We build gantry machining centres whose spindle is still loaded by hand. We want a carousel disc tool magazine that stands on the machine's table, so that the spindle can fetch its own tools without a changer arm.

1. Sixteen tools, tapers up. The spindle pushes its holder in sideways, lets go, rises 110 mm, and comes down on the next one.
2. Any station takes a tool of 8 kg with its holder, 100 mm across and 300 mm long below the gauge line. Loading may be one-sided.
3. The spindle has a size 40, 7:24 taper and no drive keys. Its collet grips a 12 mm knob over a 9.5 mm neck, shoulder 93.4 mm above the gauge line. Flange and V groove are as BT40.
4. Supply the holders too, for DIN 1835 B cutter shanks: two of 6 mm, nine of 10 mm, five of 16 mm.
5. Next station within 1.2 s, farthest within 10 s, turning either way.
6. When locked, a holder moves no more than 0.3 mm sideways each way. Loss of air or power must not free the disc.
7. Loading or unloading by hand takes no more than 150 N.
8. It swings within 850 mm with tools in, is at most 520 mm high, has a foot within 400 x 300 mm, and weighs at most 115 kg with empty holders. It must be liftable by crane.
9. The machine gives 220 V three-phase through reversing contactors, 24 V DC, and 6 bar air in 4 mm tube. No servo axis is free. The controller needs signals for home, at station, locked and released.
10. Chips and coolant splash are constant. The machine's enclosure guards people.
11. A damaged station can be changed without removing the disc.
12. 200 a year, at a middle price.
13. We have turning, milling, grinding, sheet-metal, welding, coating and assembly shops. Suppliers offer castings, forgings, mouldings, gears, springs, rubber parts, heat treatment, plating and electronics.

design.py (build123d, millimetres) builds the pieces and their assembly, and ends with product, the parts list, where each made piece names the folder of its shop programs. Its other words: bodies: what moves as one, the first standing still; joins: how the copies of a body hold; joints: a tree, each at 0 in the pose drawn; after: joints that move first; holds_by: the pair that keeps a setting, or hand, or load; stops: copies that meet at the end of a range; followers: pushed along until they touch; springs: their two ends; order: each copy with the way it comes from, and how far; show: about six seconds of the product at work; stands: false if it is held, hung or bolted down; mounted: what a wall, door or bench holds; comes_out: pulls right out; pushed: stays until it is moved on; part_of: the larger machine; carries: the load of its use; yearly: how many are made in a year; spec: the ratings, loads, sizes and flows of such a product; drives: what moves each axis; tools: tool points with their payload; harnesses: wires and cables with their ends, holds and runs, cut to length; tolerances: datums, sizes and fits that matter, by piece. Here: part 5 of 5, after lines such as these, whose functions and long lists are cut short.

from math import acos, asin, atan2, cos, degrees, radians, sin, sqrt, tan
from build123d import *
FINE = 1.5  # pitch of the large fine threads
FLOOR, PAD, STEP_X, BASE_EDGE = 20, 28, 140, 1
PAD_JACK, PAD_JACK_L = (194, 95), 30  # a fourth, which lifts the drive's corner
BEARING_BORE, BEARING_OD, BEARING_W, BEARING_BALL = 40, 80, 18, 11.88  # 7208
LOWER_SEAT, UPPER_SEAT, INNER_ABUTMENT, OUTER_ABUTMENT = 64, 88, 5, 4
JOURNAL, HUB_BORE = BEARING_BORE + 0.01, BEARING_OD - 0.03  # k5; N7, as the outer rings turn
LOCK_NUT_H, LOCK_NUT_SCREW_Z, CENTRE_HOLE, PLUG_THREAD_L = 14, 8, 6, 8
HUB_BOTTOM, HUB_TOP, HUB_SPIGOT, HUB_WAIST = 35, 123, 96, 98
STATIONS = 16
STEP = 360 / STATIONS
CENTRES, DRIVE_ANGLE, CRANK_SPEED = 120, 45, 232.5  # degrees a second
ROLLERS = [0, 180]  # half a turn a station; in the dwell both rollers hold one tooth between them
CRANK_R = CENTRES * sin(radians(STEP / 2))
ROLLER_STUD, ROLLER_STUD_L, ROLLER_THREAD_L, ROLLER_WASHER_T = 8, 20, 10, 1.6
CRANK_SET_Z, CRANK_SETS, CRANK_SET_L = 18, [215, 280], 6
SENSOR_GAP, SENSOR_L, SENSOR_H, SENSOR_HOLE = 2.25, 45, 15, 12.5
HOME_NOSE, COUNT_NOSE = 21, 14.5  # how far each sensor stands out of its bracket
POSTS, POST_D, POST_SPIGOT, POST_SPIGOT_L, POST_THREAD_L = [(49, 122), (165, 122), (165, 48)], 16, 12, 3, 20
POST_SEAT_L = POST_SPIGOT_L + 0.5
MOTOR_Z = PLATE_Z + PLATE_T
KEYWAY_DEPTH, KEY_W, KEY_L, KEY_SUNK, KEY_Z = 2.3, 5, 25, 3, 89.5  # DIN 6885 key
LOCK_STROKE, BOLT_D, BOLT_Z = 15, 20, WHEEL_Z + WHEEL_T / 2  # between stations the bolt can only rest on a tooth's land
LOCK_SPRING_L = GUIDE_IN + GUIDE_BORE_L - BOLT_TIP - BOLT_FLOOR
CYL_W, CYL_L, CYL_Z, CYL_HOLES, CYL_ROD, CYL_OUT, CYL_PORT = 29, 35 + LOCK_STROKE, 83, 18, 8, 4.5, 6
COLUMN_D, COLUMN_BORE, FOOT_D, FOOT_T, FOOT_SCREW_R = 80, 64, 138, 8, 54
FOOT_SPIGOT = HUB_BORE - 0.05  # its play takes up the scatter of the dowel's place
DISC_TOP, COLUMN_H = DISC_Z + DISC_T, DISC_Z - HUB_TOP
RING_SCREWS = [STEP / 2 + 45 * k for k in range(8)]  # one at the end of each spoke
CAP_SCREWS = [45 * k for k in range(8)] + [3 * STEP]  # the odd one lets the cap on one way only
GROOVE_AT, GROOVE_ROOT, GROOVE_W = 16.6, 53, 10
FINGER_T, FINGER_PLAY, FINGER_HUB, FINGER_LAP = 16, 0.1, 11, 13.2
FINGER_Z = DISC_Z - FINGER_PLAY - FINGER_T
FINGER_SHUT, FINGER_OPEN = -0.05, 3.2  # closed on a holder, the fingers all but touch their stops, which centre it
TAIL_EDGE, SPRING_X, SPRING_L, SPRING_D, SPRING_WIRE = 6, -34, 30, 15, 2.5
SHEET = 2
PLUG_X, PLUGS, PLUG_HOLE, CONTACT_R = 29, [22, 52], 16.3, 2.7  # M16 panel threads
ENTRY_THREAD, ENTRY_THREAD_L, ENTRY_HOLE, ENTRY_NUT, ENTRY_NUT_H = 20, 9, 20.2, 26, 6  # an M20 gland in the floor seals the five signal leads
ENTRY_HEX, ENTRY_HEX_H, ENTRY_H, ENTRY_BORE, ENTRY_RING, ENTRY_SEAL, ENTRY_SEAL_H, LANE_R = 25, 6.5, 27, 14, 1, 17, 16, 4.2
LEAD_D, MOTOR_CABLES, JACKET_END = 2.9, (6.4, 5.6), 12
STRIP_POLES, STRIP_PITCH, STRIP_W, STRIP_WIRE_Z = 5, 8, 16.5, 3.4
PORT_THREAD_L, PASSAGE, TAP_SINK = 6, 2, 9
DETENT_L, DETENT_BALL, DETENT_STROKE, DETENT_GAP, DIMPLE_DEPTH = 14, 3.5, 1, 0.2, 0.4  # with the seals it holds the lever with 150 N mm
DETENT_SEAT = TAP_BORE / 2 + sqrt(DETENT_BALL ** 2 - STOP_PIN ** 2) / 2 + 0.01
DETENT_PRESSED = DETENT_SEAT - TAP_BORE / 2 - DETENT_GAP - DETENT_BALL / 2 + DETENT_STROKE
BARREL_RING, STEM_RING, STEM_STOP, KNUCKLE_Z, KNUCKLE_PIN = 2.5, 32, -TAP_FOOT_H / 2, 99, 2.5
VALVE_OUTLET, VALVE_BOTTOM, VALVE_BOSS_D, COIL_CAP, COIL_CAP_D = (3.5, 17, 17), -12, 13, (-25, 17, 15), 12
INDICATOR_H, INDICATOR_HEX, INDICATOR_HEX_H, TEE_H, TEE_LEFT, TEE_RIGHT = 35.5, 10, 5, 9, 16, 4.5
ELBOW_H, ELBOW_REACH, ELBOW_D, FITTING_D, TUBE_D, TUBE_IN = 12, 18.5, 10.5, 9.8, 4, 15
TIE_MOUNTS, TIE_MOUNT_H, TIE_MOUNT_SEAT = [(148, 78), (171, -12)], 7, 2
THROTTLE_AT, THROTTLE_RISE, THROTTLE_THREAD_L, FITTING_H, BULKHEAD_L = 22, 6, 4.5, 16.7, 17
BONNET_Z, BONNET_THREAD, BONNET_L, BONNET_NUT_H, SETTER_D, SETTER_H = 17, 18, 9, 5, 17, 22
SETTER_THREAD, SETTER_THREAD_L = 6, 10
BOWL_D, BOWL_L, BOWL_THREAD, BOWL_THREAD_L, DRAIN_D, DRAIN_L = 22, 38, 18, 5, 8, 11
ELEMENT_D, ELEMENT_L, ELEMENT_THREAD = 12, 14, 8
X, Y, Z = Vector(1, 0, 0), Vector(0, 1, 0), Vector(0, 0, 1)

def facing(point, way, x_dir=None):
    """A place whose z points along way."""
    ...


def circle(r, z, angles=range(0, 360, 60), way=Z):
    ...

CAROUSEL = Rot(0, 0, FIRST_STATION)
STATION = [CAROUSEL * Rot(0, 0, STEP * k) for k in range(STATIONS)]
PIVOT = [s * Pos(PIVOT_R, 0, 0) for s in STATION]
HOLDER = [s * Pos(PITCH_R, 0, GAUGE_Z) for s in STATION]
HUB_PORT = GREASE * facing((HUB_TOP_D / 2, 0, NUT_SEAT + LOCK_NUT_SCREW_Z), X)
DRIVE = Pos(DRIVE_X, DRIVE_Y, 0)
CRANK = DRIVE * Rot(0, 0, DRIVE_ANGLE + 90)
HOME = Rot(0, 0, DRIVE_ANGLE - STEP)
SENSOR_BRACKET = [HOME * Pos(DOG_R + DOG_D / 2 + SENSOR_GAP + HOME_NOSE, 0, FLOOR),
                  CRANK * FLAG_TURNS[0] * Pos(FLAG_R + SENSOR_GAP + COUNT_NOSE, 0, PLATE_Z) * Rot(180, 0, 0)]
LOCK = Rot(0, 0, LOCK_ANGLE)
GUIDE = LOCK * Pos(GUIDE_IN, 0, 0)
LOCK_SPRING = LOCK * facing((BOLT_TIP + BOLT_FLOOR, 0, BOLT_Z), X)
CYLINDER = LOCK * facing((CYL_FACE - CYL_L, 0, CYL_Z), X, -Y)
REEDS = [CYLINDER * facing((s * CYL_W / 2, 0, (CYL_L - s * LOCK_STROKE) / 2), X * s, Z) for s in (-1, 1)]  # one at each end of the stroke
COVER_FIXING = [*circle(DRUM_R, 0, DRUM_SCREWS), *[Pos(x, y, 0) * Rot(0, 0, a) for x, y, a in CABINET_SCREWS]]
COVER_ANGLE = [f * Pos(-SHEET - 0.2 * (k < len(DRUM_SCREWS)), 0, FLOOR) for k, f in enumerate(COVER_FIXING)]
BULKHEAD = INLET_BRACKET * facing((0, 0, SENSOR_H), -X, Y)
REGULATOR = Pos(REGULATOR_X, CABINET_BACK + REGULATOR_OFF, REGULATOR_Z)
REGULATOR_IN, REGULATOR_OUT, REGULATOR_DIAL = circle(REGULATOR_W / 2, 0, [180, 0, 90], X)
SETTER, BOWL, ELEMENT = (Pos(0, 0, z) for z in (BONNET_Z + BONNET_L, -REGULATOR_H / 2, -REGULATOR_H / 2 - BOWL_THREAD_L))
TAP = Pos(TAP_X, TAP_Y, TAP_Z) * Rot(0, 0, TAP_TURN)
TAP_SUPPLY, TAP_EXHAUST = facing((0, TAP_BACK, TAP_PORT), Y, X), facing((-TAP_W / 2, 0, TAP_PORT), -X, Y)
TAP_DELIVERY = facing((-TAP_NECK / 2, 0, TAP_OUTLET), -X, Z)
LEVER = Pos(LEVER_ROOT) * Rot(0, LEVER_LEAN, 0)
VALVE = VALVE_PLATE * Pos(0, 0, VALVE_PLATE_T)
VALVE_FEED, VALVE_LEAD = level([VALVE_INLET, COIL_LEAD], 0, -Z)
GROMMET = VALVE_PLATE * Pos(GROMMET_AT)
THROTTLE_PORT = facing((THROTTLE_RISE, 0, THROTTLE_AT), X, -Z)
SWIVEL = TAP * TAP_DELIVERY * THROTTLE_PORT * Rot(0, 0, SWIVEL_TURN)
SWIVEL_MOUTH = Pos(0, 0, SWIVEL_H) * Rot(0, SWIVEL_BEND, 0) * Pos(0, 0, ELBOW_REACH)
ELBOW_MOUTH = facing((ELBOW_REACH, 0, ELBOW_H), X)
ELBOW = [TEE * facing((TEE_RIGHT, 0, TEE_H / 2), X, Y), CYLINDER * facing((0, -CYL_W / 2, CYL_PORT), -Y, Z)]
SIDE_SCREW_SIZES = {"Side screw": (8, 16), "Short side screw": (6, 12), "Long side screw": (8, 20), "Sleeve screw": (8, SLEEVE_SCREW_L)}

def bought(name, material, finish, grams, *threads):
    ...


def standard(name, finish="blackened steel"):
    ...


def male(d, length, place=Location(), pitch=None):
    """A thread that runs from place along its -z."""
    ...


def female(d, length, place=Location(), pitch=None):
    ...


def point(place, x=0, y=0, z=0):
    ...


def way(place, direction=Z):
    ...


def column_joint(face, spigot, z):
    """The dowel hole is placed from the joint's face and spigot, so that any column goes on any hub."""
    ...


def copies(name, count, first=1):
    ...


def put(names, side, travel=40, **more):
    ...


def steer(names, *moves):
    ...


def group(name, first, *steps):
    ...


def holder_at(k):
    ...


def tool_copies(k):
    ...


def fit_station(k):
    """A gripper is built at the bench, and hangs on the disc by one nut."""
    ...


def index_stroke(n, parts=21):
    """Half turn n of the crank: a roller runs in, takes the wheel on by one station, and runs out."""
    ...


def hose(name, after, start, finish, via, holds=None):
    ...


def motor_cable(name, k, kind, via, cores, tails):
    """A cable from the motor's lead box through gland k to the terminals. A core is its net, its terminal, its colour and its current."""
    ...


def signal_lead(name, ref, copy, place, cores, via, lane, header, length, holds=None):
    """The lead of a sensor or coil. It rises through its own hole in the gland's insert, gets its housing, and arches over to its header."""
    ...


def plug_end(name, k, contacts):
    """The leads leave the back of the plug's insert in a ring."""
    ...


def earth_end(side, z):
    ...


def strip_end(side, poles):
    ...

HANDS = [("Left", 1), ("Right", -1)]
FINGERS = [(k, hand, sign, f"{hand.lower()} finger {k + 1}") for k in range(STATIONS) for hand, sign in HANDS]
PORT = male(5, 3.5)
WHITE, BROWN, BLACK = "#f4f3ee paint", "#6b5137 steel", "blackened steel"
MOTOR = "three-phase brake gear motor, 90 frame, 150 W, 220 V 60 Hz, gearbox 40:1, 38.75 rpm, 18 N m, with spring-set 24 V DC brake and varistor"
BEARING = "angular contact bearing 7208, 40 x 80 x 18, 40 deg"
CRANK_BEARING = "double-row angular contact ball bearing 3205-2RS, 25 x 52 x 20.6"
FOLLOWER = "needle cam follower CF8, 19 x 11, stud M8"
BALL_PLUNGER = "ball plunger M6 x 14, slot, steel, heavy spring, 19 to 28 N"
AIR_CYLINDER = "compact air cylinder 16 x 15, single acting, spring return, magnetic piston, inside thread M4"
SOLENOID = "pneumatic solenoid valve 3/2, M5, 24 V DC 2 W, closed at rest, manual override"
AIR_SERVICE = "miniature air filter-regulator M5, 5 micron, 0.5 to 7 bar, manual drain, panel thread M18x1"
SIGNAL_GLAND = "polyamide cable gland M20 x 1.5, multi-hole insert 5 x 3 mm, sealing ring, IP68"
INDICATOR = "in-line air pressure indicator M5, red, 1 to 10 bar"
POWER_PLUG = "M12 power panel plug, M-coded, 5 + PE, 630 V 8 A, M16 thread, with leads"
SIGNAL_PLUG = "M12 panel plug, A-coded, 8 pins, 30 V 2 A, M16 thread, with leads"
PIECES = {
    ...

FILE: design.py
    "Gear motor shaft": bought(MOTOR, "steel C45", "steel", 110),
    "Bearing outer ring": bought(BEARING, "bearing steel 100Cr6", "ground steel", 166),
    "Bearing inner ring": bought(BEARING, "bearing steel 100Cr6", "ground steel", 204),
    "Crank bearing outer ring": bought(CRANK_BEARING, "bearing steel 100Cr6", "ground steel", 125),
    "Crank bearing inner ring": bought(CRANK_BEARING, "bearing steel 100Cr6", "ground steel", 55),
    "Bearing lock nut": bought("precision lock nut M40 x 1.5, 58 x 14, radial screws", "alloy steel 42CrMo4", BLACK, 143, female(BEARING_BORE, LOCK_NUT_H, Pos(0, 0, LOCK_NUT_H), 1.5)),
    "Hub seal": bought("rotary shaft seal 60 x 80 x 8, type A, nbr", "rubber", "black rubber", 39),
    "Bolt wiper": bought("wiper ring SD 19 x 27 x 4, polyurethane lip on a polyamide ring", "rubber", "black rubber", 1),
    **{f"{side} seam seal": bought(f"clip-on edge trim for 2 mm sheet, with a 3 mm nose of closed-cell nbr, {length} long", "foam", "black rubber", 1)
       for side, length in (("Right", 135), ("Left", 130))},
    "Bearing cap": bought("end cover seal 70 x 10, nbr on a steel cup", "rubber", "black rubber", 11),
    "Cam follower stud": bought(FOLLOWER, "bearing steel 100Cr6", "steel", 16, male(ROLLER_STUD, ROLLER_THREAD_L, Pos(0, 0, ROLLER_STUD_L))),
    "Cam follower roller": bought(FOLLOWER, "bearing steel 100Cr6", "ground steel", 13),
    "Shaft key": bought("parallel key DIN6885 A 5 x 5 x 25, steel C45", "steel C45", "steel", 4.7),
    "Lock cylinder": bought(AIR_CYLINDER, "aluminium", "aluminium", 90, *[female(4, 10, Pos(0, 0, CYL_L) * p) for p in GridLocations(CYL_HOLES, CYL_HOLES, 2, 2)],
                            *[female(5, 4.5, facing((0, -CYL_W / 2, z), -Y)) for z in (CYL_PORT, CYL_L - CYL_PORT)]),
    "Lock cylinder rod": bought(AIR_CYLINDER, "stainless steel", "stainless steel", 14, female(4, 11, Pos(0, 0, CYL_L + CYL_OUT))),
    "Cylinder breather": bought("breather vent M5, sintered bronze", "brass", "brass", 2, PORT),
    "Reed switch": bought("cylinder reed switch 24 V, drop-in, with clamp screw and lead", "pa6", "black plastic", 3),
    "Proximity sensor": bought("inductive sensor M12, short, 4 mm, PNP 24 V, with lead", "brass", "nickel", 24, male(12, SENSOR_L - 10, pitch=1)),
    "Sensor nut": bought("hex lock nut M12x1, 17 across flats, 4 high", "brass", "nickel", 4.6, female(12, 4, Pos(0, 0, 4), 1)),
    "Stop pin": bought("hardened dowel pin 2.5 m6 x 10, steel, ISO 8734", "hardened steel, 60 HRC", "ground steel", 0.39),
    "Knuckle pin": bought("slotted spring pin ISO 8752 2 x 8, heavy duty, 2.82 kN", "spring steel", BLACK, 0.12),
    "Lid shim": bought("shim ring 3 x 6 x 1, steel, DIN 988", "steel", "zinc steel", 0.17),
    "Terminal cover shim": bought("shim ring 4 x 8 x 1, steel, DIN 988", "steel", "zinc steel", 0.3),
    "Jack screw": bought("low head socket screw DIN 7984 M10x20", "steel", "zinc steel", 19, male(10, 20)),
    "Pad jack screw": bought("low head socket screw DIN 7984 M10x30", "steel", "zinc steel", 25, male(10, PAD_JACK_L)),

    "Detent body": bought(BALL_PLUNGER, "mild steel", BLACK, 2.4, male(6, DETENT_L)),
    "Detent ball": bought(BALL_PLUNGER, "hardened steel", "hardened steel", 0.18),
    **{name: bought("flush grease nipple M6, DIN 3405", "steel", "zinc steel", 2, male(6, 7)) for name in ("Grease nipple", "Bearing nipple")},
    "Grommet": {**bought("rubber grommet for a 6 mm hole, 6 x 4, 2 mm panel", "rubber", "black rubber", 0.2), "flexible": True},
    "Signal gland": bought(SIGNAL_GLAND, "pa6", "light grey plastic", 10.7, male(ENTRY_THREAD, ENTRY_THREAD_L, Pos(0, 0, ENTRY_RING), FINE)),
    "Signal gland insert": bought(SIGNAL_GLAND, "rubber", "black rubber", 3.5),
    "Signal gland ring": bought(SIGNAL_GLAND, "rubber", "black rubber", 0.2),
    "Signal gland nut": bought("polyamide lock nut M20x1.5, 26 across flats, 6 high", "pa6", "light grey plastic", 2, female(ENTRY_THREAD, ENTRY_NUT_H, Pos(0, 0, ENTRY_NUT_H), FINE)),
    "Tie mount": bought("cable tie mount, saddle, 15 x 10 x 7, for an M3 screw", "pa6", "white plastic", 0.8),
    "Terminal strip": bought("terminal strip, 5 poles, 2.5 mm2, 450 V, 24 A", "pa6", "white plastic", 11),
    "Motor gland": bought("brass cable gland M12 x 1.5, long dome, cable 3 to 6.5 mm, IP68", "brass", "nickel", 16, male(12, 6, pitch=1.5)),
    **{name: bought("polyamide cable gland M12 x 1.5, long dome, cable 3 to 6.5 mm, IP68", "pa6", "black plastic", 3, male(12, 6, pitch=1.5))
       for name in ("Brake gland", "Lead box gland")},
    "Gland nut": bought("hex lock nut M12x1.5, 15 across flats, 2.8 high", "brass", "nickel", 1.5, female(12, 2.8, Pos(0, 0, 2.8), 1.5)),
    "Power plug": bought(POWER_PLUG, "brass", "nickel", 22, male(16, 8, pitch=1.5)),
    "Power plug insert": bought(POWER_PLUG, "pa6", "black plastic", 3),
    "Signal plug": bought(SIGNAL_PLUG, "brass", "nickel", 22, male(16, 8, pitch=1.5)),
    "Signal plug insert": bought(SIGNAL_PLUG, "pa6", "black plastic", 3),
    "Plug nut": bought("hex lock nut M16x1.5, 19 across flats, 2.8 high", "brass", "nickel", 2.5, female(16, 2.8, Pos(0, 0, 2.8), 1.5)),
    "Regulator": bought(AIR_SERVICE, "zinc", "light grey paint", 68, male(BONNET_THREAD, BONNET_L, SETTER, 1), male(SETTER_THREAD, SETTER_THREAD_L, SETTER * Rot(180, 0, 0)),
                        male(BOWL_THREAD, BOWL_THREAD_L, BOWL, 1), male(ELEMENT_THREAD, BOWL_THREAD_L, ELEMENT, 1),
                        *[female(5, PORT_THREAD_L, p) for p in (REGULATOR_IN, REGULATOR_OUT, REGULATOR_DIAL)]),
    "Regulator knob": bought(AIR_SERVICE, "pom", "black plastic", 6, female(SETTER_THREAD, SETTER_THREAD_L + 2, Rot(180, 0, 0))),  # it turns, captive, on a screw inside
    "Filter bowl": bought(AIR_SERVICE, "pc", "clear", 7, female(BOWL_THREAD, BOWL_THREAD_L + 2, pitch=1)),
    "Filter element": bought(AIR_SERVICE, "sintered bronze", "brass", 7, female(ELEMENT_THREAD, BOWL_THREAD_L + 2, pitch=1)),
    "Bonnet nut": bought("hex lock nut M18x1, 22 across flats, 5 high", "brass", "nickel", 7, female(BONNET_THREAD, BONNET_NUT_H, Pos(0, 0, BONNET_NUT_H), 1)),
    "Air gauge": bought("miniature pressure gauge 26, 0 to 10 bar, M5 at the back", "brass", "nickel", 20, PORT),
    "Bulkhead union": bought("push-in bulkhead union M12x1, 4 mm tube", "brass", "nickel", 14, male(12, 9, pitch=1)),
    "Bulkhead nut": bought("hex lock nut M12x1, 15 across flats, 2.5 high", "brass", "nickel", 1.5, female(12, 2.5, Pos(0, 0, 2.5), 1)),
    **{name: bought("push-in pneumatic fitting M5, 4 mm tube, straight, 10 bar", "brass", "nickel", 7.7, PORT)
       for name in ("Air inlet", "Regulator fitting", "Supply fitting", "Valve fitting")},
    "Elbow": bought("push-in elbow M5, 4 mm tube, swivelling, 10 bar", "pbt", "black plastic", 5.2, PORT),
    "Silencer": bought("pneumatic silencer M5", "pp", "black plastic", 2, PORT),
    "Flow control": bought("one-way flow control M5, long neck, M5 side port", "brass", "nickel", 13, PORT, female(5, THROTTLE_THREAD_L, THROTTLE_PORT)),
    "Flow control swivel": bought("45 degree push-in elbow M5, 4 mm tube, swivelling, 10 bar", "pbt", "black plastic", 4.5, PORT),
    "Solenoid valve": bought(SOLENOID, "aluminium", "black paint", 75, female(5, 5, VALVE_FEED), female(5, 5, facing(VALVE_OUTLET, Y)),
                             female(5, 5, facing((VALVE_OUTLET[0], VALVE_BOTTOM, VALVE_OUTLET[2]), -Y))),
    "Override button": bought(SOLENOID, "brass", "brass", 0.3),
    "Exhaust throttle": bought("exhaust throttle M5", "brass", "nickel", 4, PORT),
    "Pressure indicator": bought(INDICATOR, "brass", "nickel", 18, PORT, female(5, 5, Pos(0, 0, INDICATOR_H))),
    "Indicator flag": bought(INDICATOR, "pc", "red plastic", 0.1),
    "Tee": bought("branch tee M5 male, 2 x M5 female", "pom", "white plastic", 2, PORT, female(5, 6, facing((TEE_RIGHT, 0, TEE_H / 2), X)), female(5, 6, facing((-TEE_LEFT, 0, TEE_H / 2), -X))),
    "Blanking plug": bought("blanking plug M5 with grip", "pom", "red plastic", 0.6, male(5, 4)),

    **{name: standard("ISO4762 M8x25") for name in ("Wheel screw", "Post screw", "Guide screw")},
    **{name: standard("ISO4762 M8x35") for name in ("Disc screw", "Plate screw", "Motor screw")},
    **{name: standard("ISO7380 M4x8", "stainless steel") for name in ("Bracket screw", "Cover screw", "Panel screw", "Carrier screw", "Valve plate screw", "Terminal cover screw")},
    **{name: standard("ISO7380 M3x8", "stainless steel") for name in ("Support screw", "Tie mount screw")},
    **{name: standard("CLINCH M4", "zinc steel") for name in ("Panel nut", "Carrier nut", "Valve plate nut", "Terminal cover nut", "Regulator nut")},
    "Axle screw": standard("ISO4762 M8x20"), "Regulator screw": standard("ISO7380 M4x6", "stainless steel"),
    "Column screw": standard("ISO4762 M6x20"), "Ring screw": standard("ISO4762 M6x16"), "Link screw": standard("ISO10642 M4x16"), "Rod screw": standard("ISO10642 M4x25"),
    "Key screw": standard("ISO4762 M4x10"), "Guide cap screw": standard("ISO4762 M4x10"), "Hub plug": standard("ISO4026 M6x6"),
    "Cylinder screw": standard("ISO4762 M4x12"), "Flag screw": standard("ISO4762 M3x16"), "Strip screw": standard("ISO4762 M2.5x8"),
    "Cap screw": standard("ISO10642 M4x12"), "Valve block screw": standard("ISO10642 M4x30", "stainless steel"),
    "Guard screw": standard("ISO7380 M5x16"), "Angle screw": standard("ISO7380 M5x10"), "Board screw": standard("ISO7380 M3x6"), "Lid screw": standard("ISO7380 M3x6", "stainless steel"),
    "Solenoid body screw": standard("ISO7380 M3x25", "stainless steel"), "Solenoid coil screw": standard("ISO7380 M3x16"),
    "Crank set screw": standard("ISO4026 M6x6"), **{name: standard(f"ISO4026 M{d}x{length}", "hardened steel") for name, (d, length) in SIDE_SCREW_SIZES.items()},
    **{name: standard("ISO7040 M8", "zinc steel") for name in ("Cam follower nut", "Pivot nut")},
    "Stay nut": standard("ISO7040 M6", "zinc steel"), "Cam follower washer": standard("ISO7089 M8"),
    "Earth stud": standard("STUD M4x12", "zinc steel"), "Earth nut": standard("ISO10511 M4", "zinc steel"), "Board standoff": standard("STANDOFF M3x8", "zinc steel"),
    "Wheel dowel": standard("ISO2338 8x24", "steel"), "Disc dowel": standard("ISO2338 8x20", "steel"), "Column dowel": standard("ISO2338 6x20"),
    "Guide dowel": standard("ISO2338 6x20", "steel"),
    "Stem seal": standard("ORING 3.5x1.5", "black rubber"), "Barrel seal": standard("ORING 5.5x1.5", "black rubber"),
}

# Supplies, all from the host machine, whose stop circuit and door interlocks cut them:
# - 220 V three-phase, 0.9 A, from its fuses, reversing contactors and overload relay: power plug, terminals 1 to 3, motor cable, motor.
# - 24 V DC, 0.9 A, through a make contact on each reversing contactor: power plug, terminals 4 and 5, brake cable, spring-set brake. Earth: the plug's PE contact, stud, motor cable.
#   These contacts break the coil's own current, and a varistor takes the surge, so the brake bites in 40 ms. The host vents the lock only with the crank at rest and COUNT on; after an overrun it inches back.
#   If COUNT stays away for 1.5 s during an index, the host drops the contactor, as the 24 V would hold the brake off after a loss of the 220 V alone.
# - 24 V DC, 0.2 A, from its controller: signal plug, junction board, then home and count sensors, both reed switches and the valve's coil.
# - Air, 6 bar: inlet, filter-regulator, bulkhead union, hand valve, flow control, solenoid valve, indicator, lock cylinder.
MOTOR_CORES = [("U", "strip.1", "brown", 0.9), ("V", "strip.2", "black", 0.9), ("W", "strip.3", "grey", 0.9), ("PE", "earth.1", "green-yellow", 0)]
BRAKE_CORES = [("B1", "strip.4", "brown", 0.9), ("B2", "strip.5", "blue", 0.9)]
POWER_CONTACTS = {"U": "1", "V": "2", "W": "3", "B1": "4", "B2": "5", "PE": "PE"}  # IEC 61076-2-111, M-coded: earth is on the leading contact
PLUS, MINUS = ("+24V", "brown", 0.02), ("0V", "blue", 0.1)
HOST_WIRES = [("HOME", "white"), ("COUNT", "green"), ("LOCKED", "yellow"), ("FREE", "grey"), ("VALVE", "red"), ("0V", "blue"), ("+24V_IN", "brown")]
POST_TIE = {"tie": {"tie": "Motor post-3", "at": point(Pos(POSTS[2]), -(POST_D + LEAD_D) / 2, 0, 64), "along": [0, -1, 2]}}
REED_LEADS = [reed * Pos(7, 0, 0) for reed in REEDS]
TIES = {f"tie{k}": {"tie": f"Tie mount-{k}", "at": [x, y, FLOOR + TIE_MOUNT_H + TUBE_D / 2], "along": [0, -1, 0]} for k, (x, y) in enumerate(TIE_MOUNTS, 1)}
HARNESSES = [
    hose("Regulated air", "Bonnet nut-1", ("Regulator fitting-1", REGULATOR * REGULATOR_OUT, FITTING_H), ("Bulkhead union-1", BULKHEAD, BULKHEAD_L), [97, [122, 166, 78], [135, 172, 50]]),
    hose("Air supply", "Valve block screw-1", ("Bulkhead union-1", BULKHEAD * Rot(180, 0, 0), BULKHEAD_L), ("Supply fitting-1", TAP * TAP_SUPPLY, FITTING_H),
         [42, "tie1", 101, [149, 42, 29], "tie2", 95, [163, -50, 31], [135, -58, 34]], TIES),
    hose("Air link", "@cover", ("Flow control swivel-1", SWIVEL * SWIVEL_MOUTH), ("Valve fitting-1", VALVE * VALVE_FEED, FITTING_H),
         [54, [119, -102, 97], "wall", 72, [135, -52, 100]], {"wall": {"by": "Grommet-1", "at": point(GROMMET, z=-SHEET / 2), "along": way(GROMMET, -Z)}}),
    hose("Lock air", "@cover", ("Elbow-1", ELBOW[0] * ELBOW_MOUTH), ("Elbow-2", ELBOW[1] * ELBOW_MOUTH), [95, [155, -64, 133], [155, -44, 124], [144, -30, 112]]),
    motor_cable("Motor", 0, "black 4x0.75 cable", [57, "stay", 124, [38, 56, 186], [52, 22, 165]], MOTOR_CORES, {"strip": [25], "earth": [81, [118, -12, 165], [140, -18, 166]]}),
    motor_cable("Brake", 1, "black 2x0.75 cable", [56, "stay", 102, [40, 46, 163]], BRAKE_CORES, {"strip": [23]}),
    {"name": "Power inlet", "after": "Support screw-4",
     "ends": {"plug": plug_end("Power", 0, POWER_CONTACTS.values()), "strip": strip_end(1, range(1, STRIP_POLES + 1)), "earth": earth_end(0, 1)},
     "runs": [["plug", 38, "strip"], ["plug", 48, "earth"]],
     "wires": [[net, f"plug.{POWER_CONTACTS[net]}", to, f"0.75 mm2 {colour}", amps] for net, to, colour, amps in MOTOR_CORES + BRAKE_CORES]},
    signal_lead("Home", "J2", "Proximity sensor-1", SENSOR_BRACKET[0] * facing((SENSOR_L - HOME_NOSE, 0, SENSOR_H), X), [PLUS, MINUS, ("HOME", "black", 0.01)],
                [45, [151, 61, 44], "tie", 145, [152, 28, 80], [146, 8, 96], [134, -12, 116], [129, -28, 119]], 0, -20, 90, POST_TIE),
    signal_lead("Count", "J3", "Proximity sensor-2", SENSOR_BRACKET[1] * facing((SENSOR_L - COUNT_NOSE, 0, SENSOR_H), X), [PLUS, MINUS, ("COUNT", "black", 0.01)],
                [125, [86, -20, 84], [104, -40, 108]], 1, -8, 85),
    signal_lead("Locked", "J4", "Reed switch-2", REED_LEADS[1], [PLUS, ("LOCKED", "blue", 0.01)], [95, [120, -55, 97]], 3, 2, 95),
    signal_lead("Free", "J5", "Reed switch-1", REED_LEADS[0], [PLUS, ("FREE", "blue", 0.01)], [110, [141, 2, 98], [137, -18, 118]], 4, 11, 90),
    signal_lead("Coil", "J6", "Solenoid valve-1", VALVE * VALVE_LEAD, [MINUS, ("VALVE", "red", 0.1)], [105, [117, -68, 86], [115, -54, 106]], 2, 20, 95),
    {"name": "Signal inlet", "after": "Support screw-4",
     "ends": {"plug": plug_end("Signal", 1, range(1, len(HOST_WIRES) + 1)), "board": {"board": "Junction board-1", "ref": "J1"}},
     "runs": [["plug", 120, "board"]],
     "wires": [[net, f"plug.{n}", f"board.{n}", f"AWG24 {colour}", 0.2] for n, (net, colour) in enumerate(HOST_WIRES, 1)]},
]

product = {
    "name": "Carousel disc tool magazine, 16 keyless size 40 holders",
    "yearly": 200,
    "part_of": "gantry machining centre",
    "stands": False,
    "mounted": ["Base-1"],
    "pieces": {name: piece if "bought" in piece else {"folder": name.lower().replace(" ", "_"), **piece} for name, piece in PIECES.items()},
    "bodies": {
        "frame": ["Base-1"],
        "carousel": ["Hub-1", "Hub seal-1", "Hub plug-1", "Bearing cap-1", "Bearing nipple-1", *copies("Bearing outer ring", 2), "Geneva wheel-1", *copies("Wheel screw", 6), "Wheel dowel-1", "Home dog-1",
                     "Column-1", *copies("Column screw", 6), "Column dowel-1", "Lifting boss-1", "Tool disc-1", *copies("Disc screw", 6), "Disc dowel-1", "Centre ring-1",
                     *copies("Ring screw", len(RING_SCREWS)), "Centre cap-1", *copies("Cap screw", len(CAP_SCREWS)),
                     *[c for name in ("Rim guard", "Guard screw", "Gripper base", "Gripper key", "Key screw", "Pivot pin", "Pivot bush", "Pivot nut", "Finger spring")
                       for c in copies(name, STATIONS)]],
        "crank": ["Gear motor shaft-1", "Shaft key-1", "Crank-1", *copies("Crank set screw", 2), *copies("Flag screw", 4), "Crank bearing inner ring-1",
                  *[c for name in ("Cam follower stud", "Cam follower washer", "Cam follower nut", "Count flag") for c in copies(name, len(ROLLERS))]],
        **{f"roller {n}": [roller] for n, roller in enumerate(copies("Cam follower roller", len(ROLLERS)), 1)},
        "lock bolt": ["Lock bolt-1", "Bolt stem-1", "Lock link-1", "Link screw-1", "Rod screw-1", "Lock cylinder rod-1"],
        "air lever": ["Valve stem-1", "Stem seal-1", "Stop pin-1", "Valve knuckle-1", "Knuckle pin-1", "Valve lever-1"],
        "detent": ["Detent ball-1"],
        **{name: [f"{hand} finger-{k + 1}"] for k, hand, _, name in FINGERS},
        **{f"tool {k + 1}": tool_copies(k) for k in range(STATIONS)},
    },
    "joins": [
        *[[c, "Hub-1", "press"] for c in ("Hub seal-1", *copies("Bearing outer ring", 2), "Wheel dowel-1", "Column dowel-1")],
        *[[c, "Axle-1", "press"] for c in copies("Bearing inner ring", 2)],
        ["Crank bearing inner ring-1", "Crank-1", "press"], ["Disc dowel-1", "Column-1", "press"], ["Bearing cap-1", "Column-1", "press"],
        ["Bolt stem-1", "Lock bolt-1", "press"], ["Bolt wiper-1", "Lock guide-1", "press"],
        ["Motor seal-1", "Gear motor-1", "glue"], *[[f"{side} seam seal-1", "Drive cover wall-1", "clamp"] for side in ("Right", "Left")],
        *[[c, "Base-1", "press"] for c in copies("Guide dowel", 2)],
        *[[c, "Cover top-1", "weld"]  # TIG, tight all along, and ground flush outside
          for c in ("Drum wall-1", "Cabinet wall-1", "Cover collar-1", "Grease pipe-1", *copies("Support bar", 2), *copies("Sill bar", 2))],
        ["Box floor-1", "Box hood-1", "weld"], ["Box frame-1", "Box hood-1", "weld"], ["Drive cover top-1", "Drive cover wall-1", "weld"],  # TIG
        *[[c, "Cabinet wall-1", "press"] for c in copies("Panel nut", 4) + copies("Valve plate nut", 2)],
        *[[c, "Drive cover wall-1", "press"] for c in copies("Regulator nut", 2)],
        *[[c, "Box hood-1", "press"] for c in copies("Terminal cover nut", 2)],
        *[[c, "Carrier plate-1", "press"] for c in (*copies("Carrier nut", 4), *copies("Board standoff", 4), "Earth stud-1")],
        *[[c, "Lock cylinder-1", "clamp"] for c in copies("Reed switch", 2)],
        *[[f"{name} plug insert-1", f"{name} plug-1", "press"] for name in ("Power", "Signal")],
        ["Valve barrel-1", "Valve block-1", "press"], ["Valve lever-1", "Valve knuckle-1", "press"],
        ["Stop pin-1", "Valve stem-1", "press"], ["Knuckle pin-1", "Valve stem-1", "press"],
    ],
    "joints": [
        {"name": "index", "type": "hinge", "on": "frame", "moves": "crank", "at": point(DRIVE, z=MOTOR_Z), "axis": [0, 0, 1], "after": {"lock": LOCK_STROKE}},
        {"name": "carousel", "type": "hinge", "on": "frame", "moves": "carousel", "at": [0, 0, UPPER_SEAT], "axis": [0, 0, 1]},
        *[{"name": f"roller {n}", "type": "hinge", "on": "crank", "moves": f"roller {n}", "at": point(CRANK * place), "axis": [0, 0, 1]}
          for n, place in enumerate(circle(CRANK_R, BOLT_Z, ROLLERS), 1)],
        {"name": "lock", "type": "slide", "on": "frame", "moves": "lock bolt", "at": point(GUIDE, z=BOLT_Z), "axis": way(LOCK, X), "range": [0, LOCK_STROKE]},
        {"name": "air", "type": "hinge", "on": "frame", "moves": "air lever", "at": point(TAP), "axis": [0, 0, -1], "range": [0, 90], "holds_by": ["Detent ball-1", "Valve stem-1"]},
        {"name": "detent", "type": "slide", "on": "frame", "moves": "detent", "at": point(TAP, 0, DETENT_SEAT, STEM_STOP), "axis": way(TAP, Y),
         "range": [round(-DETENT_PRESSED, 2), round(DETENT_STROKE - DETENT_PRESSED, 2)]},
        *[{"name": f"tool {k + 1}", "type": "slide", "on": "carousel", "moves": f"tool {k + 1}", "at": point(HOLDER[k], z=-GROOVE_AT), "axis": way(STATION[k], X),
           "range": [0, 70], "comes_out": True} for k in range(STATIONS)],
        *[{"name": name, "type": "hinge", "on": "carousel", "moves": name, "at": point(PIVOT[k], z=FINGER_Z + FINGER_T / 2), "axis": [0, 0, sign],
           "range": [FINGER_SHUT, FINGER_OPEN]} for k, _, sign, name in FINGERS],
    ],
    "stops": [{"joint": "air", "at": a, "between": ["Stop pin-1", "Valve foot-1"]} for a in (0, 90)],
    "followers": [{"joint": "carousel", "between": ["Geneva wheel-1", *copies("Cam follower roller", len(ROLLERS))], "pushed": True},
                  {"joint": "detent", "between": ["Detent ball-1", "Valve stem-1"], "toward": -1},
                  *[{"joint": name, "between": [f"{hand} finger-{k + 1}", holder_at(k)], "toward": -1} for k, hand, _, name in FINGERS]],
    "springs": [{"copy": "Lock spring-1", "from": ["lock bolt", point(LOCK_SPRING)], "to": ["frame", point(LOCK_SPRING, z=LOCK_SPRING_L)]},
                *[{"copy": f"Finger spring-{k + 1}", **{side: [f"{hand.lower()} finger {k + 1}", point(PIVOT[k], SPRING_X, sign * SPRING_L / 2, FINGER_Z + FINGER_T / 2)]
                                                        for side, (hand, sign) in zip(("to", "from"), HANDS)}} for k in range(STATIONS)]],
    "drives": [{"joint": "index", "by": ["Gear motor-1", "Gear motor shaft-1"], "rated": 18, "peak": 24, "speed": CRANK_SPEED, "brake": True},
               {"joint": "lock", "by": ["Lock cylinder-1", "Lock cylinder rod-1"], "rated": 105, "peak": 120, "speed": 190}],  # at the rod, at 6 bar
    "tools": [{"on": holder_at(0), "at": point(HOLDER[0]), "payload_kg": 8}, {"on": "Tool disc-1", "at": [0, 0, DISC_TOP], "payload_kg": 120}],
    "carries": [{"on": [holder_at(k)], "newtons": 80} for k in range(STATIONS)],
    "harnesses": HARNESSES,
    "tolerances": {"Hub": column_joint(CAROUSEL * Pos(0, 0, HUB_TOP), HUB_BORE, -FOOT_T / 2), "Column": column_joint(Location(), FOOT_SPIGOT, FOOT_T / 2),
                   "together": [["Base", "Lock guide"]]},
    "order": [
        {"put": ["Base-1"]},
        put([*copies("Jack screw", 3), "Pad jack screw-1"], Z), put("Axle-1", Z), put(copies("Axle screw", 6), -Z), put(copies("Motor post", 3), Z), put(copies("Post screw", 3), -Z),
        put(copies("Cover angle", len(COVER_ANGLE)), Z), put(copies("Angle screw", len(COVER_ANGLE)), Z),
        put(["Sensor bracket-1", "Inlet bracket-1"], Z), put(copies("Bracket screw", 2) + copies("Bracket screw", 2, 5), Z),
        steer("Proximity sensor-1", way(HOME, -X * 30), Z * 120), put("Sensor nut-1", way(HOME, -X), HOME_NOSE + 1), put("Sensor nut-2", way(HOME, X), 27),
        put("Bulkhead union-1", Y), put("Bulkhead nut-1", -Y, 20),
        group("hub", "Hub-1", put(["Bearing outer ring-1", "Bearing inner ring-1"], -Z), put("Bearing spacer-1", Z, 70), put(["Bearing outer ring-2", "Bearing inner ring-2"], Z),
              put("Hub seal-1", -Z), put("Geneva wheel-1", -Z), put("Wheel dowel-1", -Z), put(copies("Wheel screw", 6), -Z), put("Home dog-1", -Z)),
        put("@hub", Z, 120), put("Bearing lock nut-1", Z), put("Hub plug-1", way(HUB_PORT)),
        group("bolt", "Lock bolt-1", put("Bolt stem-1", way(LOCK, X))),
        group("lock", "Lock guide-1", put("Bolt wiper-1", way(LOCK, -X)), put(["Lock cylinder-1", "Lock cylinder rod-1"], way(LOCK, -X)), put(copies("Cylinder screw", 4), way(LOCK, X)),
              put("Reed switch-1", way(CYLINDER, -X)), put("Reed switch-2", way(CYLINDER, X)), put("Cylinder breather-1", Z), put("Elbow-2", Z),
              *[put(names, way(LOCK, X), 50) for names in ("@bolt", "Lock spring-1", "Guide cap-1", copies("Guide cap screw", 2), "Lock link-1", ["Link screw-1", "Rod screw-1"])]),
        steer("@lock", way(LOCK, X * LOCK_STROKE), Z * 120), put(copies("Guide screw", 2), -Z),
        put(copies("Tie mount", 2), Z), put(copies("Tie mount screw", 2), Z),
        group("stem", "Valve stem-1", put("Stem seal-1", -Z)),
        group("hand valve", "Valve block-1", put("Valve barrel-1", Z),  # the press closes the bore a little, so it is honed after this step
              put("Barrel seal-1", -Z), put("@stem", Z, 90), put("Stop pin-1", way(TAP, X)), put("Valve gland-1", Z), put("Valve knuckle-1", Z),
              put("Knuckle pin-1", way(TAP, -Y)), put("Valve lever-1", way(TAP * LEVER)), put("Supply fitting-1", way(TAP, Y)), put("Silencer-1", way(TAP, -X)),
              put("Flow control-1", way(TAP, -X)), put("Flow control swivel-1", Z)),
        put("Valve foot-1", Z), put("@hand valve", Z), put(copies("Valve block screw", 2), Z), put(["Detent body-1", "Detent ball-1"], way(TAP, Y), 22),
        group("valve", ["Solenoid valve-1", "Override button-1"], put("Valve fitting-1", Y), put("Exhaust throttle-1", -Z), put(["Pressure indicator-1", "Indicator flag-1"], Z),
              put("Tee-1", Z), put("Blanking plug-1", -X), put("Elbow-1", X)),
        group("solenoid", "Valve plate-1", put("@valve", -Y), put(["Solenoid body screw-1", "Solenoid coil screw-1"], -Y)),
        group("cover", "Cabinet wall-1", put(copies("Panel nut", 4), -X, 10), put(copies("Valve plate nut", 2), Y, 10),
              put("Cover top-1", Z), put("Drum wall-1", -Z, 110), put("Cover collar-1", Z), put(copies("Support bar", 2), Z), put(copies("Sill bar", 2), Z),
              put("Grease pipe-1", -Z, 110), put("Grease nipple-1", Z), put("Cable stay-1", Z), put("Stay nut-1", -Z, 110),
              put("Grommet-1", -Y), put("@solenoid", -Y), put(copies("Valve plate screw", 2), -Y)),
        put("@cover", Z, 160),
        group("crank", "Crank-1", *[put([f"Cam follower stud-{n}", f"Cam follower roller-{n}"], -Z) for n in (1, 2)], put(copies("Cam follower washer", 2), Z),
              put(copies("Cam follower nut", 2), Z), put(copies("Count flag", 2), Z), put(copies("Flag screw", 4), Z)),
        group("motor", ["Gear motor-1", "Gear motor shaft-1"], steer("Shaft key-1", way(CRANK, X * (KEY_SUNK + 1)), -Z * 40), put("Motor seal-1", -Z, 60)),
        group("drive", "Motor plate-1", put(["Crank bearing outer ring-1", "Crank bearing inner ring-1"], Z),
              put("Sensor bracket-2", -Z), put(copies("Bracket screw", 2, 3), -Z), put("Proximity sensor-2", -Y, 50), steer("Sensor nut-3", Y * (COUNT_NOSE + 0.5), -Z * 40), put("Sensor nut-4", -Y),
              put("@crank", -Z), put("Spigot ring-1", Z), put("@motor", Z, 50), put(copies("Motor screw", 4), -Z, 70),
              *[put(f"Crank set screw-{n}", way(CRANK * Rot(0, 0, a), X), 15) for n, a in enumerate(CRANK_SETS, 1)]),
        steer("@drive", Z * POST_SEAT_L, way(CRANK, -Y * 10), Y * 130), put(copies("Plate screw", 3), Z), put(copies("Lead box gland", 2), -X, 15),
        # Feelers centre the tooth between the rollers in mid dwell, and the shot bolt lines the guide up. Its screws are tightened, all stations are tried,
        # and only then are the dowel holes drilled and reamed from below, through base and guide together.
        put(copies("Guide dowel", 2), -Z),
        group("drive cover", "Drive cover wall-1", put(copies("Regulator nut", 2), -Y, 10), put("Drive cover top-1", Z), put(["Right seam seal-1", "Left seam seal-1"], -Y)),
        put("@drive cover", Y, 120), *[put(f"Cover screw-{k + 1}", way(f, X)) for k, f in enumerate(COVER_FIXING)],
        group("air service", ["Regulator-1", "Regulator knob-1", "Filter bowl-1", "Filter element-1"], put("Air gauge-1", Y), put("Air inlet-1", -X), put("Regulator fitting-1", X)),
        put("Regulator bracket-1", Y), put(copies("Regulator screw", 2), Y), steer("@air service", -Z * 33, Y * 60), put("Bonnet nut-1", Z),
        group("column", "Column-1", put("Bearing cap-1", -Z), put("Bearing nipple-1", Z)),
        put("@column", Z), put("Column dowel-1", Z), *[put(screw, Z) for screw in copies("Column screw", 6)], put("Lifting boss-1", Z),
        group("carrier", "Carrier plate-1", put(copies("Carrier nut", 4), Z), put([*copies("Board standoff", 4), "Earth stud-1"], -Z),
              put("Terminal insulator-1", Z), put("Terminal strip-1", Z), put(copies("Strip screw", 2), Z), put("Junction board-1", Z), put(copies("Board screw", 4), Z)),
        group("box", "Box hood-1", put(copies("Terminal cover nut", 2), -Z, 80), put("Box floor-1", -Z, 80), put("Box frame-1", -Y), put(["Motor gland-1", "Brake gland-1"], -X),
              *[steer(nut, X * 40, Z * 20, -Y * 140) for nut in copies("Gland nut", 2)],
              put(["Power plug-1", "Power plug insert-1"], Y), put(["Signal plug-1", "Signal plug insert-1"], Y), *[steer(nut, -Y * 15, -X * PLUG_X, -Y * 140) for nut in copies("Plug nut", 2)],
              steer("@carrier", Z * 1.5, -Y * 2.5, Z * 10.5, -Y * 140),
              steer(["Signal gland-1", "Signal gland insert-1", "Signal gland ring-1"], Z * 32, -Y * 100), put("Signal gland nut-1", -Z), put("Box support-1", -Z), put(copies("Carrier screw", 4), -Z)),
        put("@box", Z, 40), put(copies("Support screw", 3), -X, 12), put(copies("Support screw", 3, 4), X),
        steer("Earth nut-1", Z * 30, -Y * 100), put("Terminal gasket-1", Z), put(copies("Terminal cover shim", 2), Z), put("Terminal cover-1", Z), put(copies("Terminal cover screw", 2), Z),
        group("disc", "Tool disc-1", put("Centre ring-1", Z), put(copies("Ring screw", len(RING_SCREWS)), -Z),
              put(copies("Rim guard", STATIONS), -Z), put(copies("Guard screw", STATIONS), Z)),
        put("Disc dowel-1", Z), put("@disc", Z, 80), put(copies("Disc screw", 6), Z), put("Centre cap-1", Z), put(copies("Cap screw", len(CAP_SCREWS)), Z),
        put("Lid gasket-1", X, 100), put(copies("Lid shim", 4), -Y), steer("Box lid-1", -Y, X * 100), put(copies("Lid screw", 4), -Y),
        put("Service panel-1", X), put(copies("Panel screw", 4), X),
        *[step for k in range(STATIONS) for step in fit_station(k)],
    ],
    "show": [
        {"move": {"tool 1": 70}, "seconds": 0.7}, {"move": {"tool 1": 0}, "seconds": 0.7},
        {"move": {"lock": LOCK_STROKE}, "seconds": 0.2}, *[move for n in range(3) for move in index_stroke(n)], {"move": {"lock": 0}, "seconds": 0.2},
        {"move": {"tool 4": 70}, "seconds": 0.7}, {"move": {"tool 4": 0}, "seconds": 0.7}, {"move": {"air": 90}, "seconds": 0.5},
    ],
    "spec": {
        "size": [711, 711, 461], "grams": 95000,
        "volts": 220, "watts": 150,
        # A full disc of 18 kg m2 asks 69 N m at most, and with friction 13.6 N m of the crank. 60 N m all through the index cover that, with 14.5 at the crank
        "work": [{"drive": "index", "by": "motor", "out": "carousel", "travel": len(ROLLERS) * STEP, "newtons": 60000, "rated": 18000}],
        "loads": [{"on": holder_at(0), "newtons": 80, "way": [0, 0, -1], "at": point(HOLDER[0], z=-GROOVE_AT)}, {"joint": "index", "newton_metres": 18},
                  {"in": "Valve barrel-1", "bar": 6}],
        "flows": [{"of": "air", "bar": 6, "in": point(REGULATOR * REGULATOR_IN, z=FITTING_H - 2), "out": point(REGULATOR * REGULATOR_OUT, z=FITTING_H - 4), "bore": 2},
                  {"of": "air", "bar": 6, "in": point(TAP * TAP_SUPPLY, z=-5), "out": point(TAP * TAP_DELIVERY, z=-1), "open": {"air": 0}, "shut": {"air": 90}, "bore": 1}],
        "mates": [[holder_at(0), "BT40 holder"], [holder_at(0), "BT40 stud seat"],  # in taper, V flange and seat only: drive and knob are special
                  ["Axle-1", "shaft seat 7208"], ["Hub-1", "housing seat 7208"],
                  ["Bearing outer ring-2", "bearing 7208"], ["Axle-1", "KM 8 thread"], ["Gear motor shaft-1", "keyed shaft 15"],
                  ["Crank-1", "keyed hub 15"], ["Proximity sensor-1", "sensor M12"], ["Sensor bracket-1", "sensor bracket M12"], ["Air inlet-1", "push-in 4"]],
    },
}
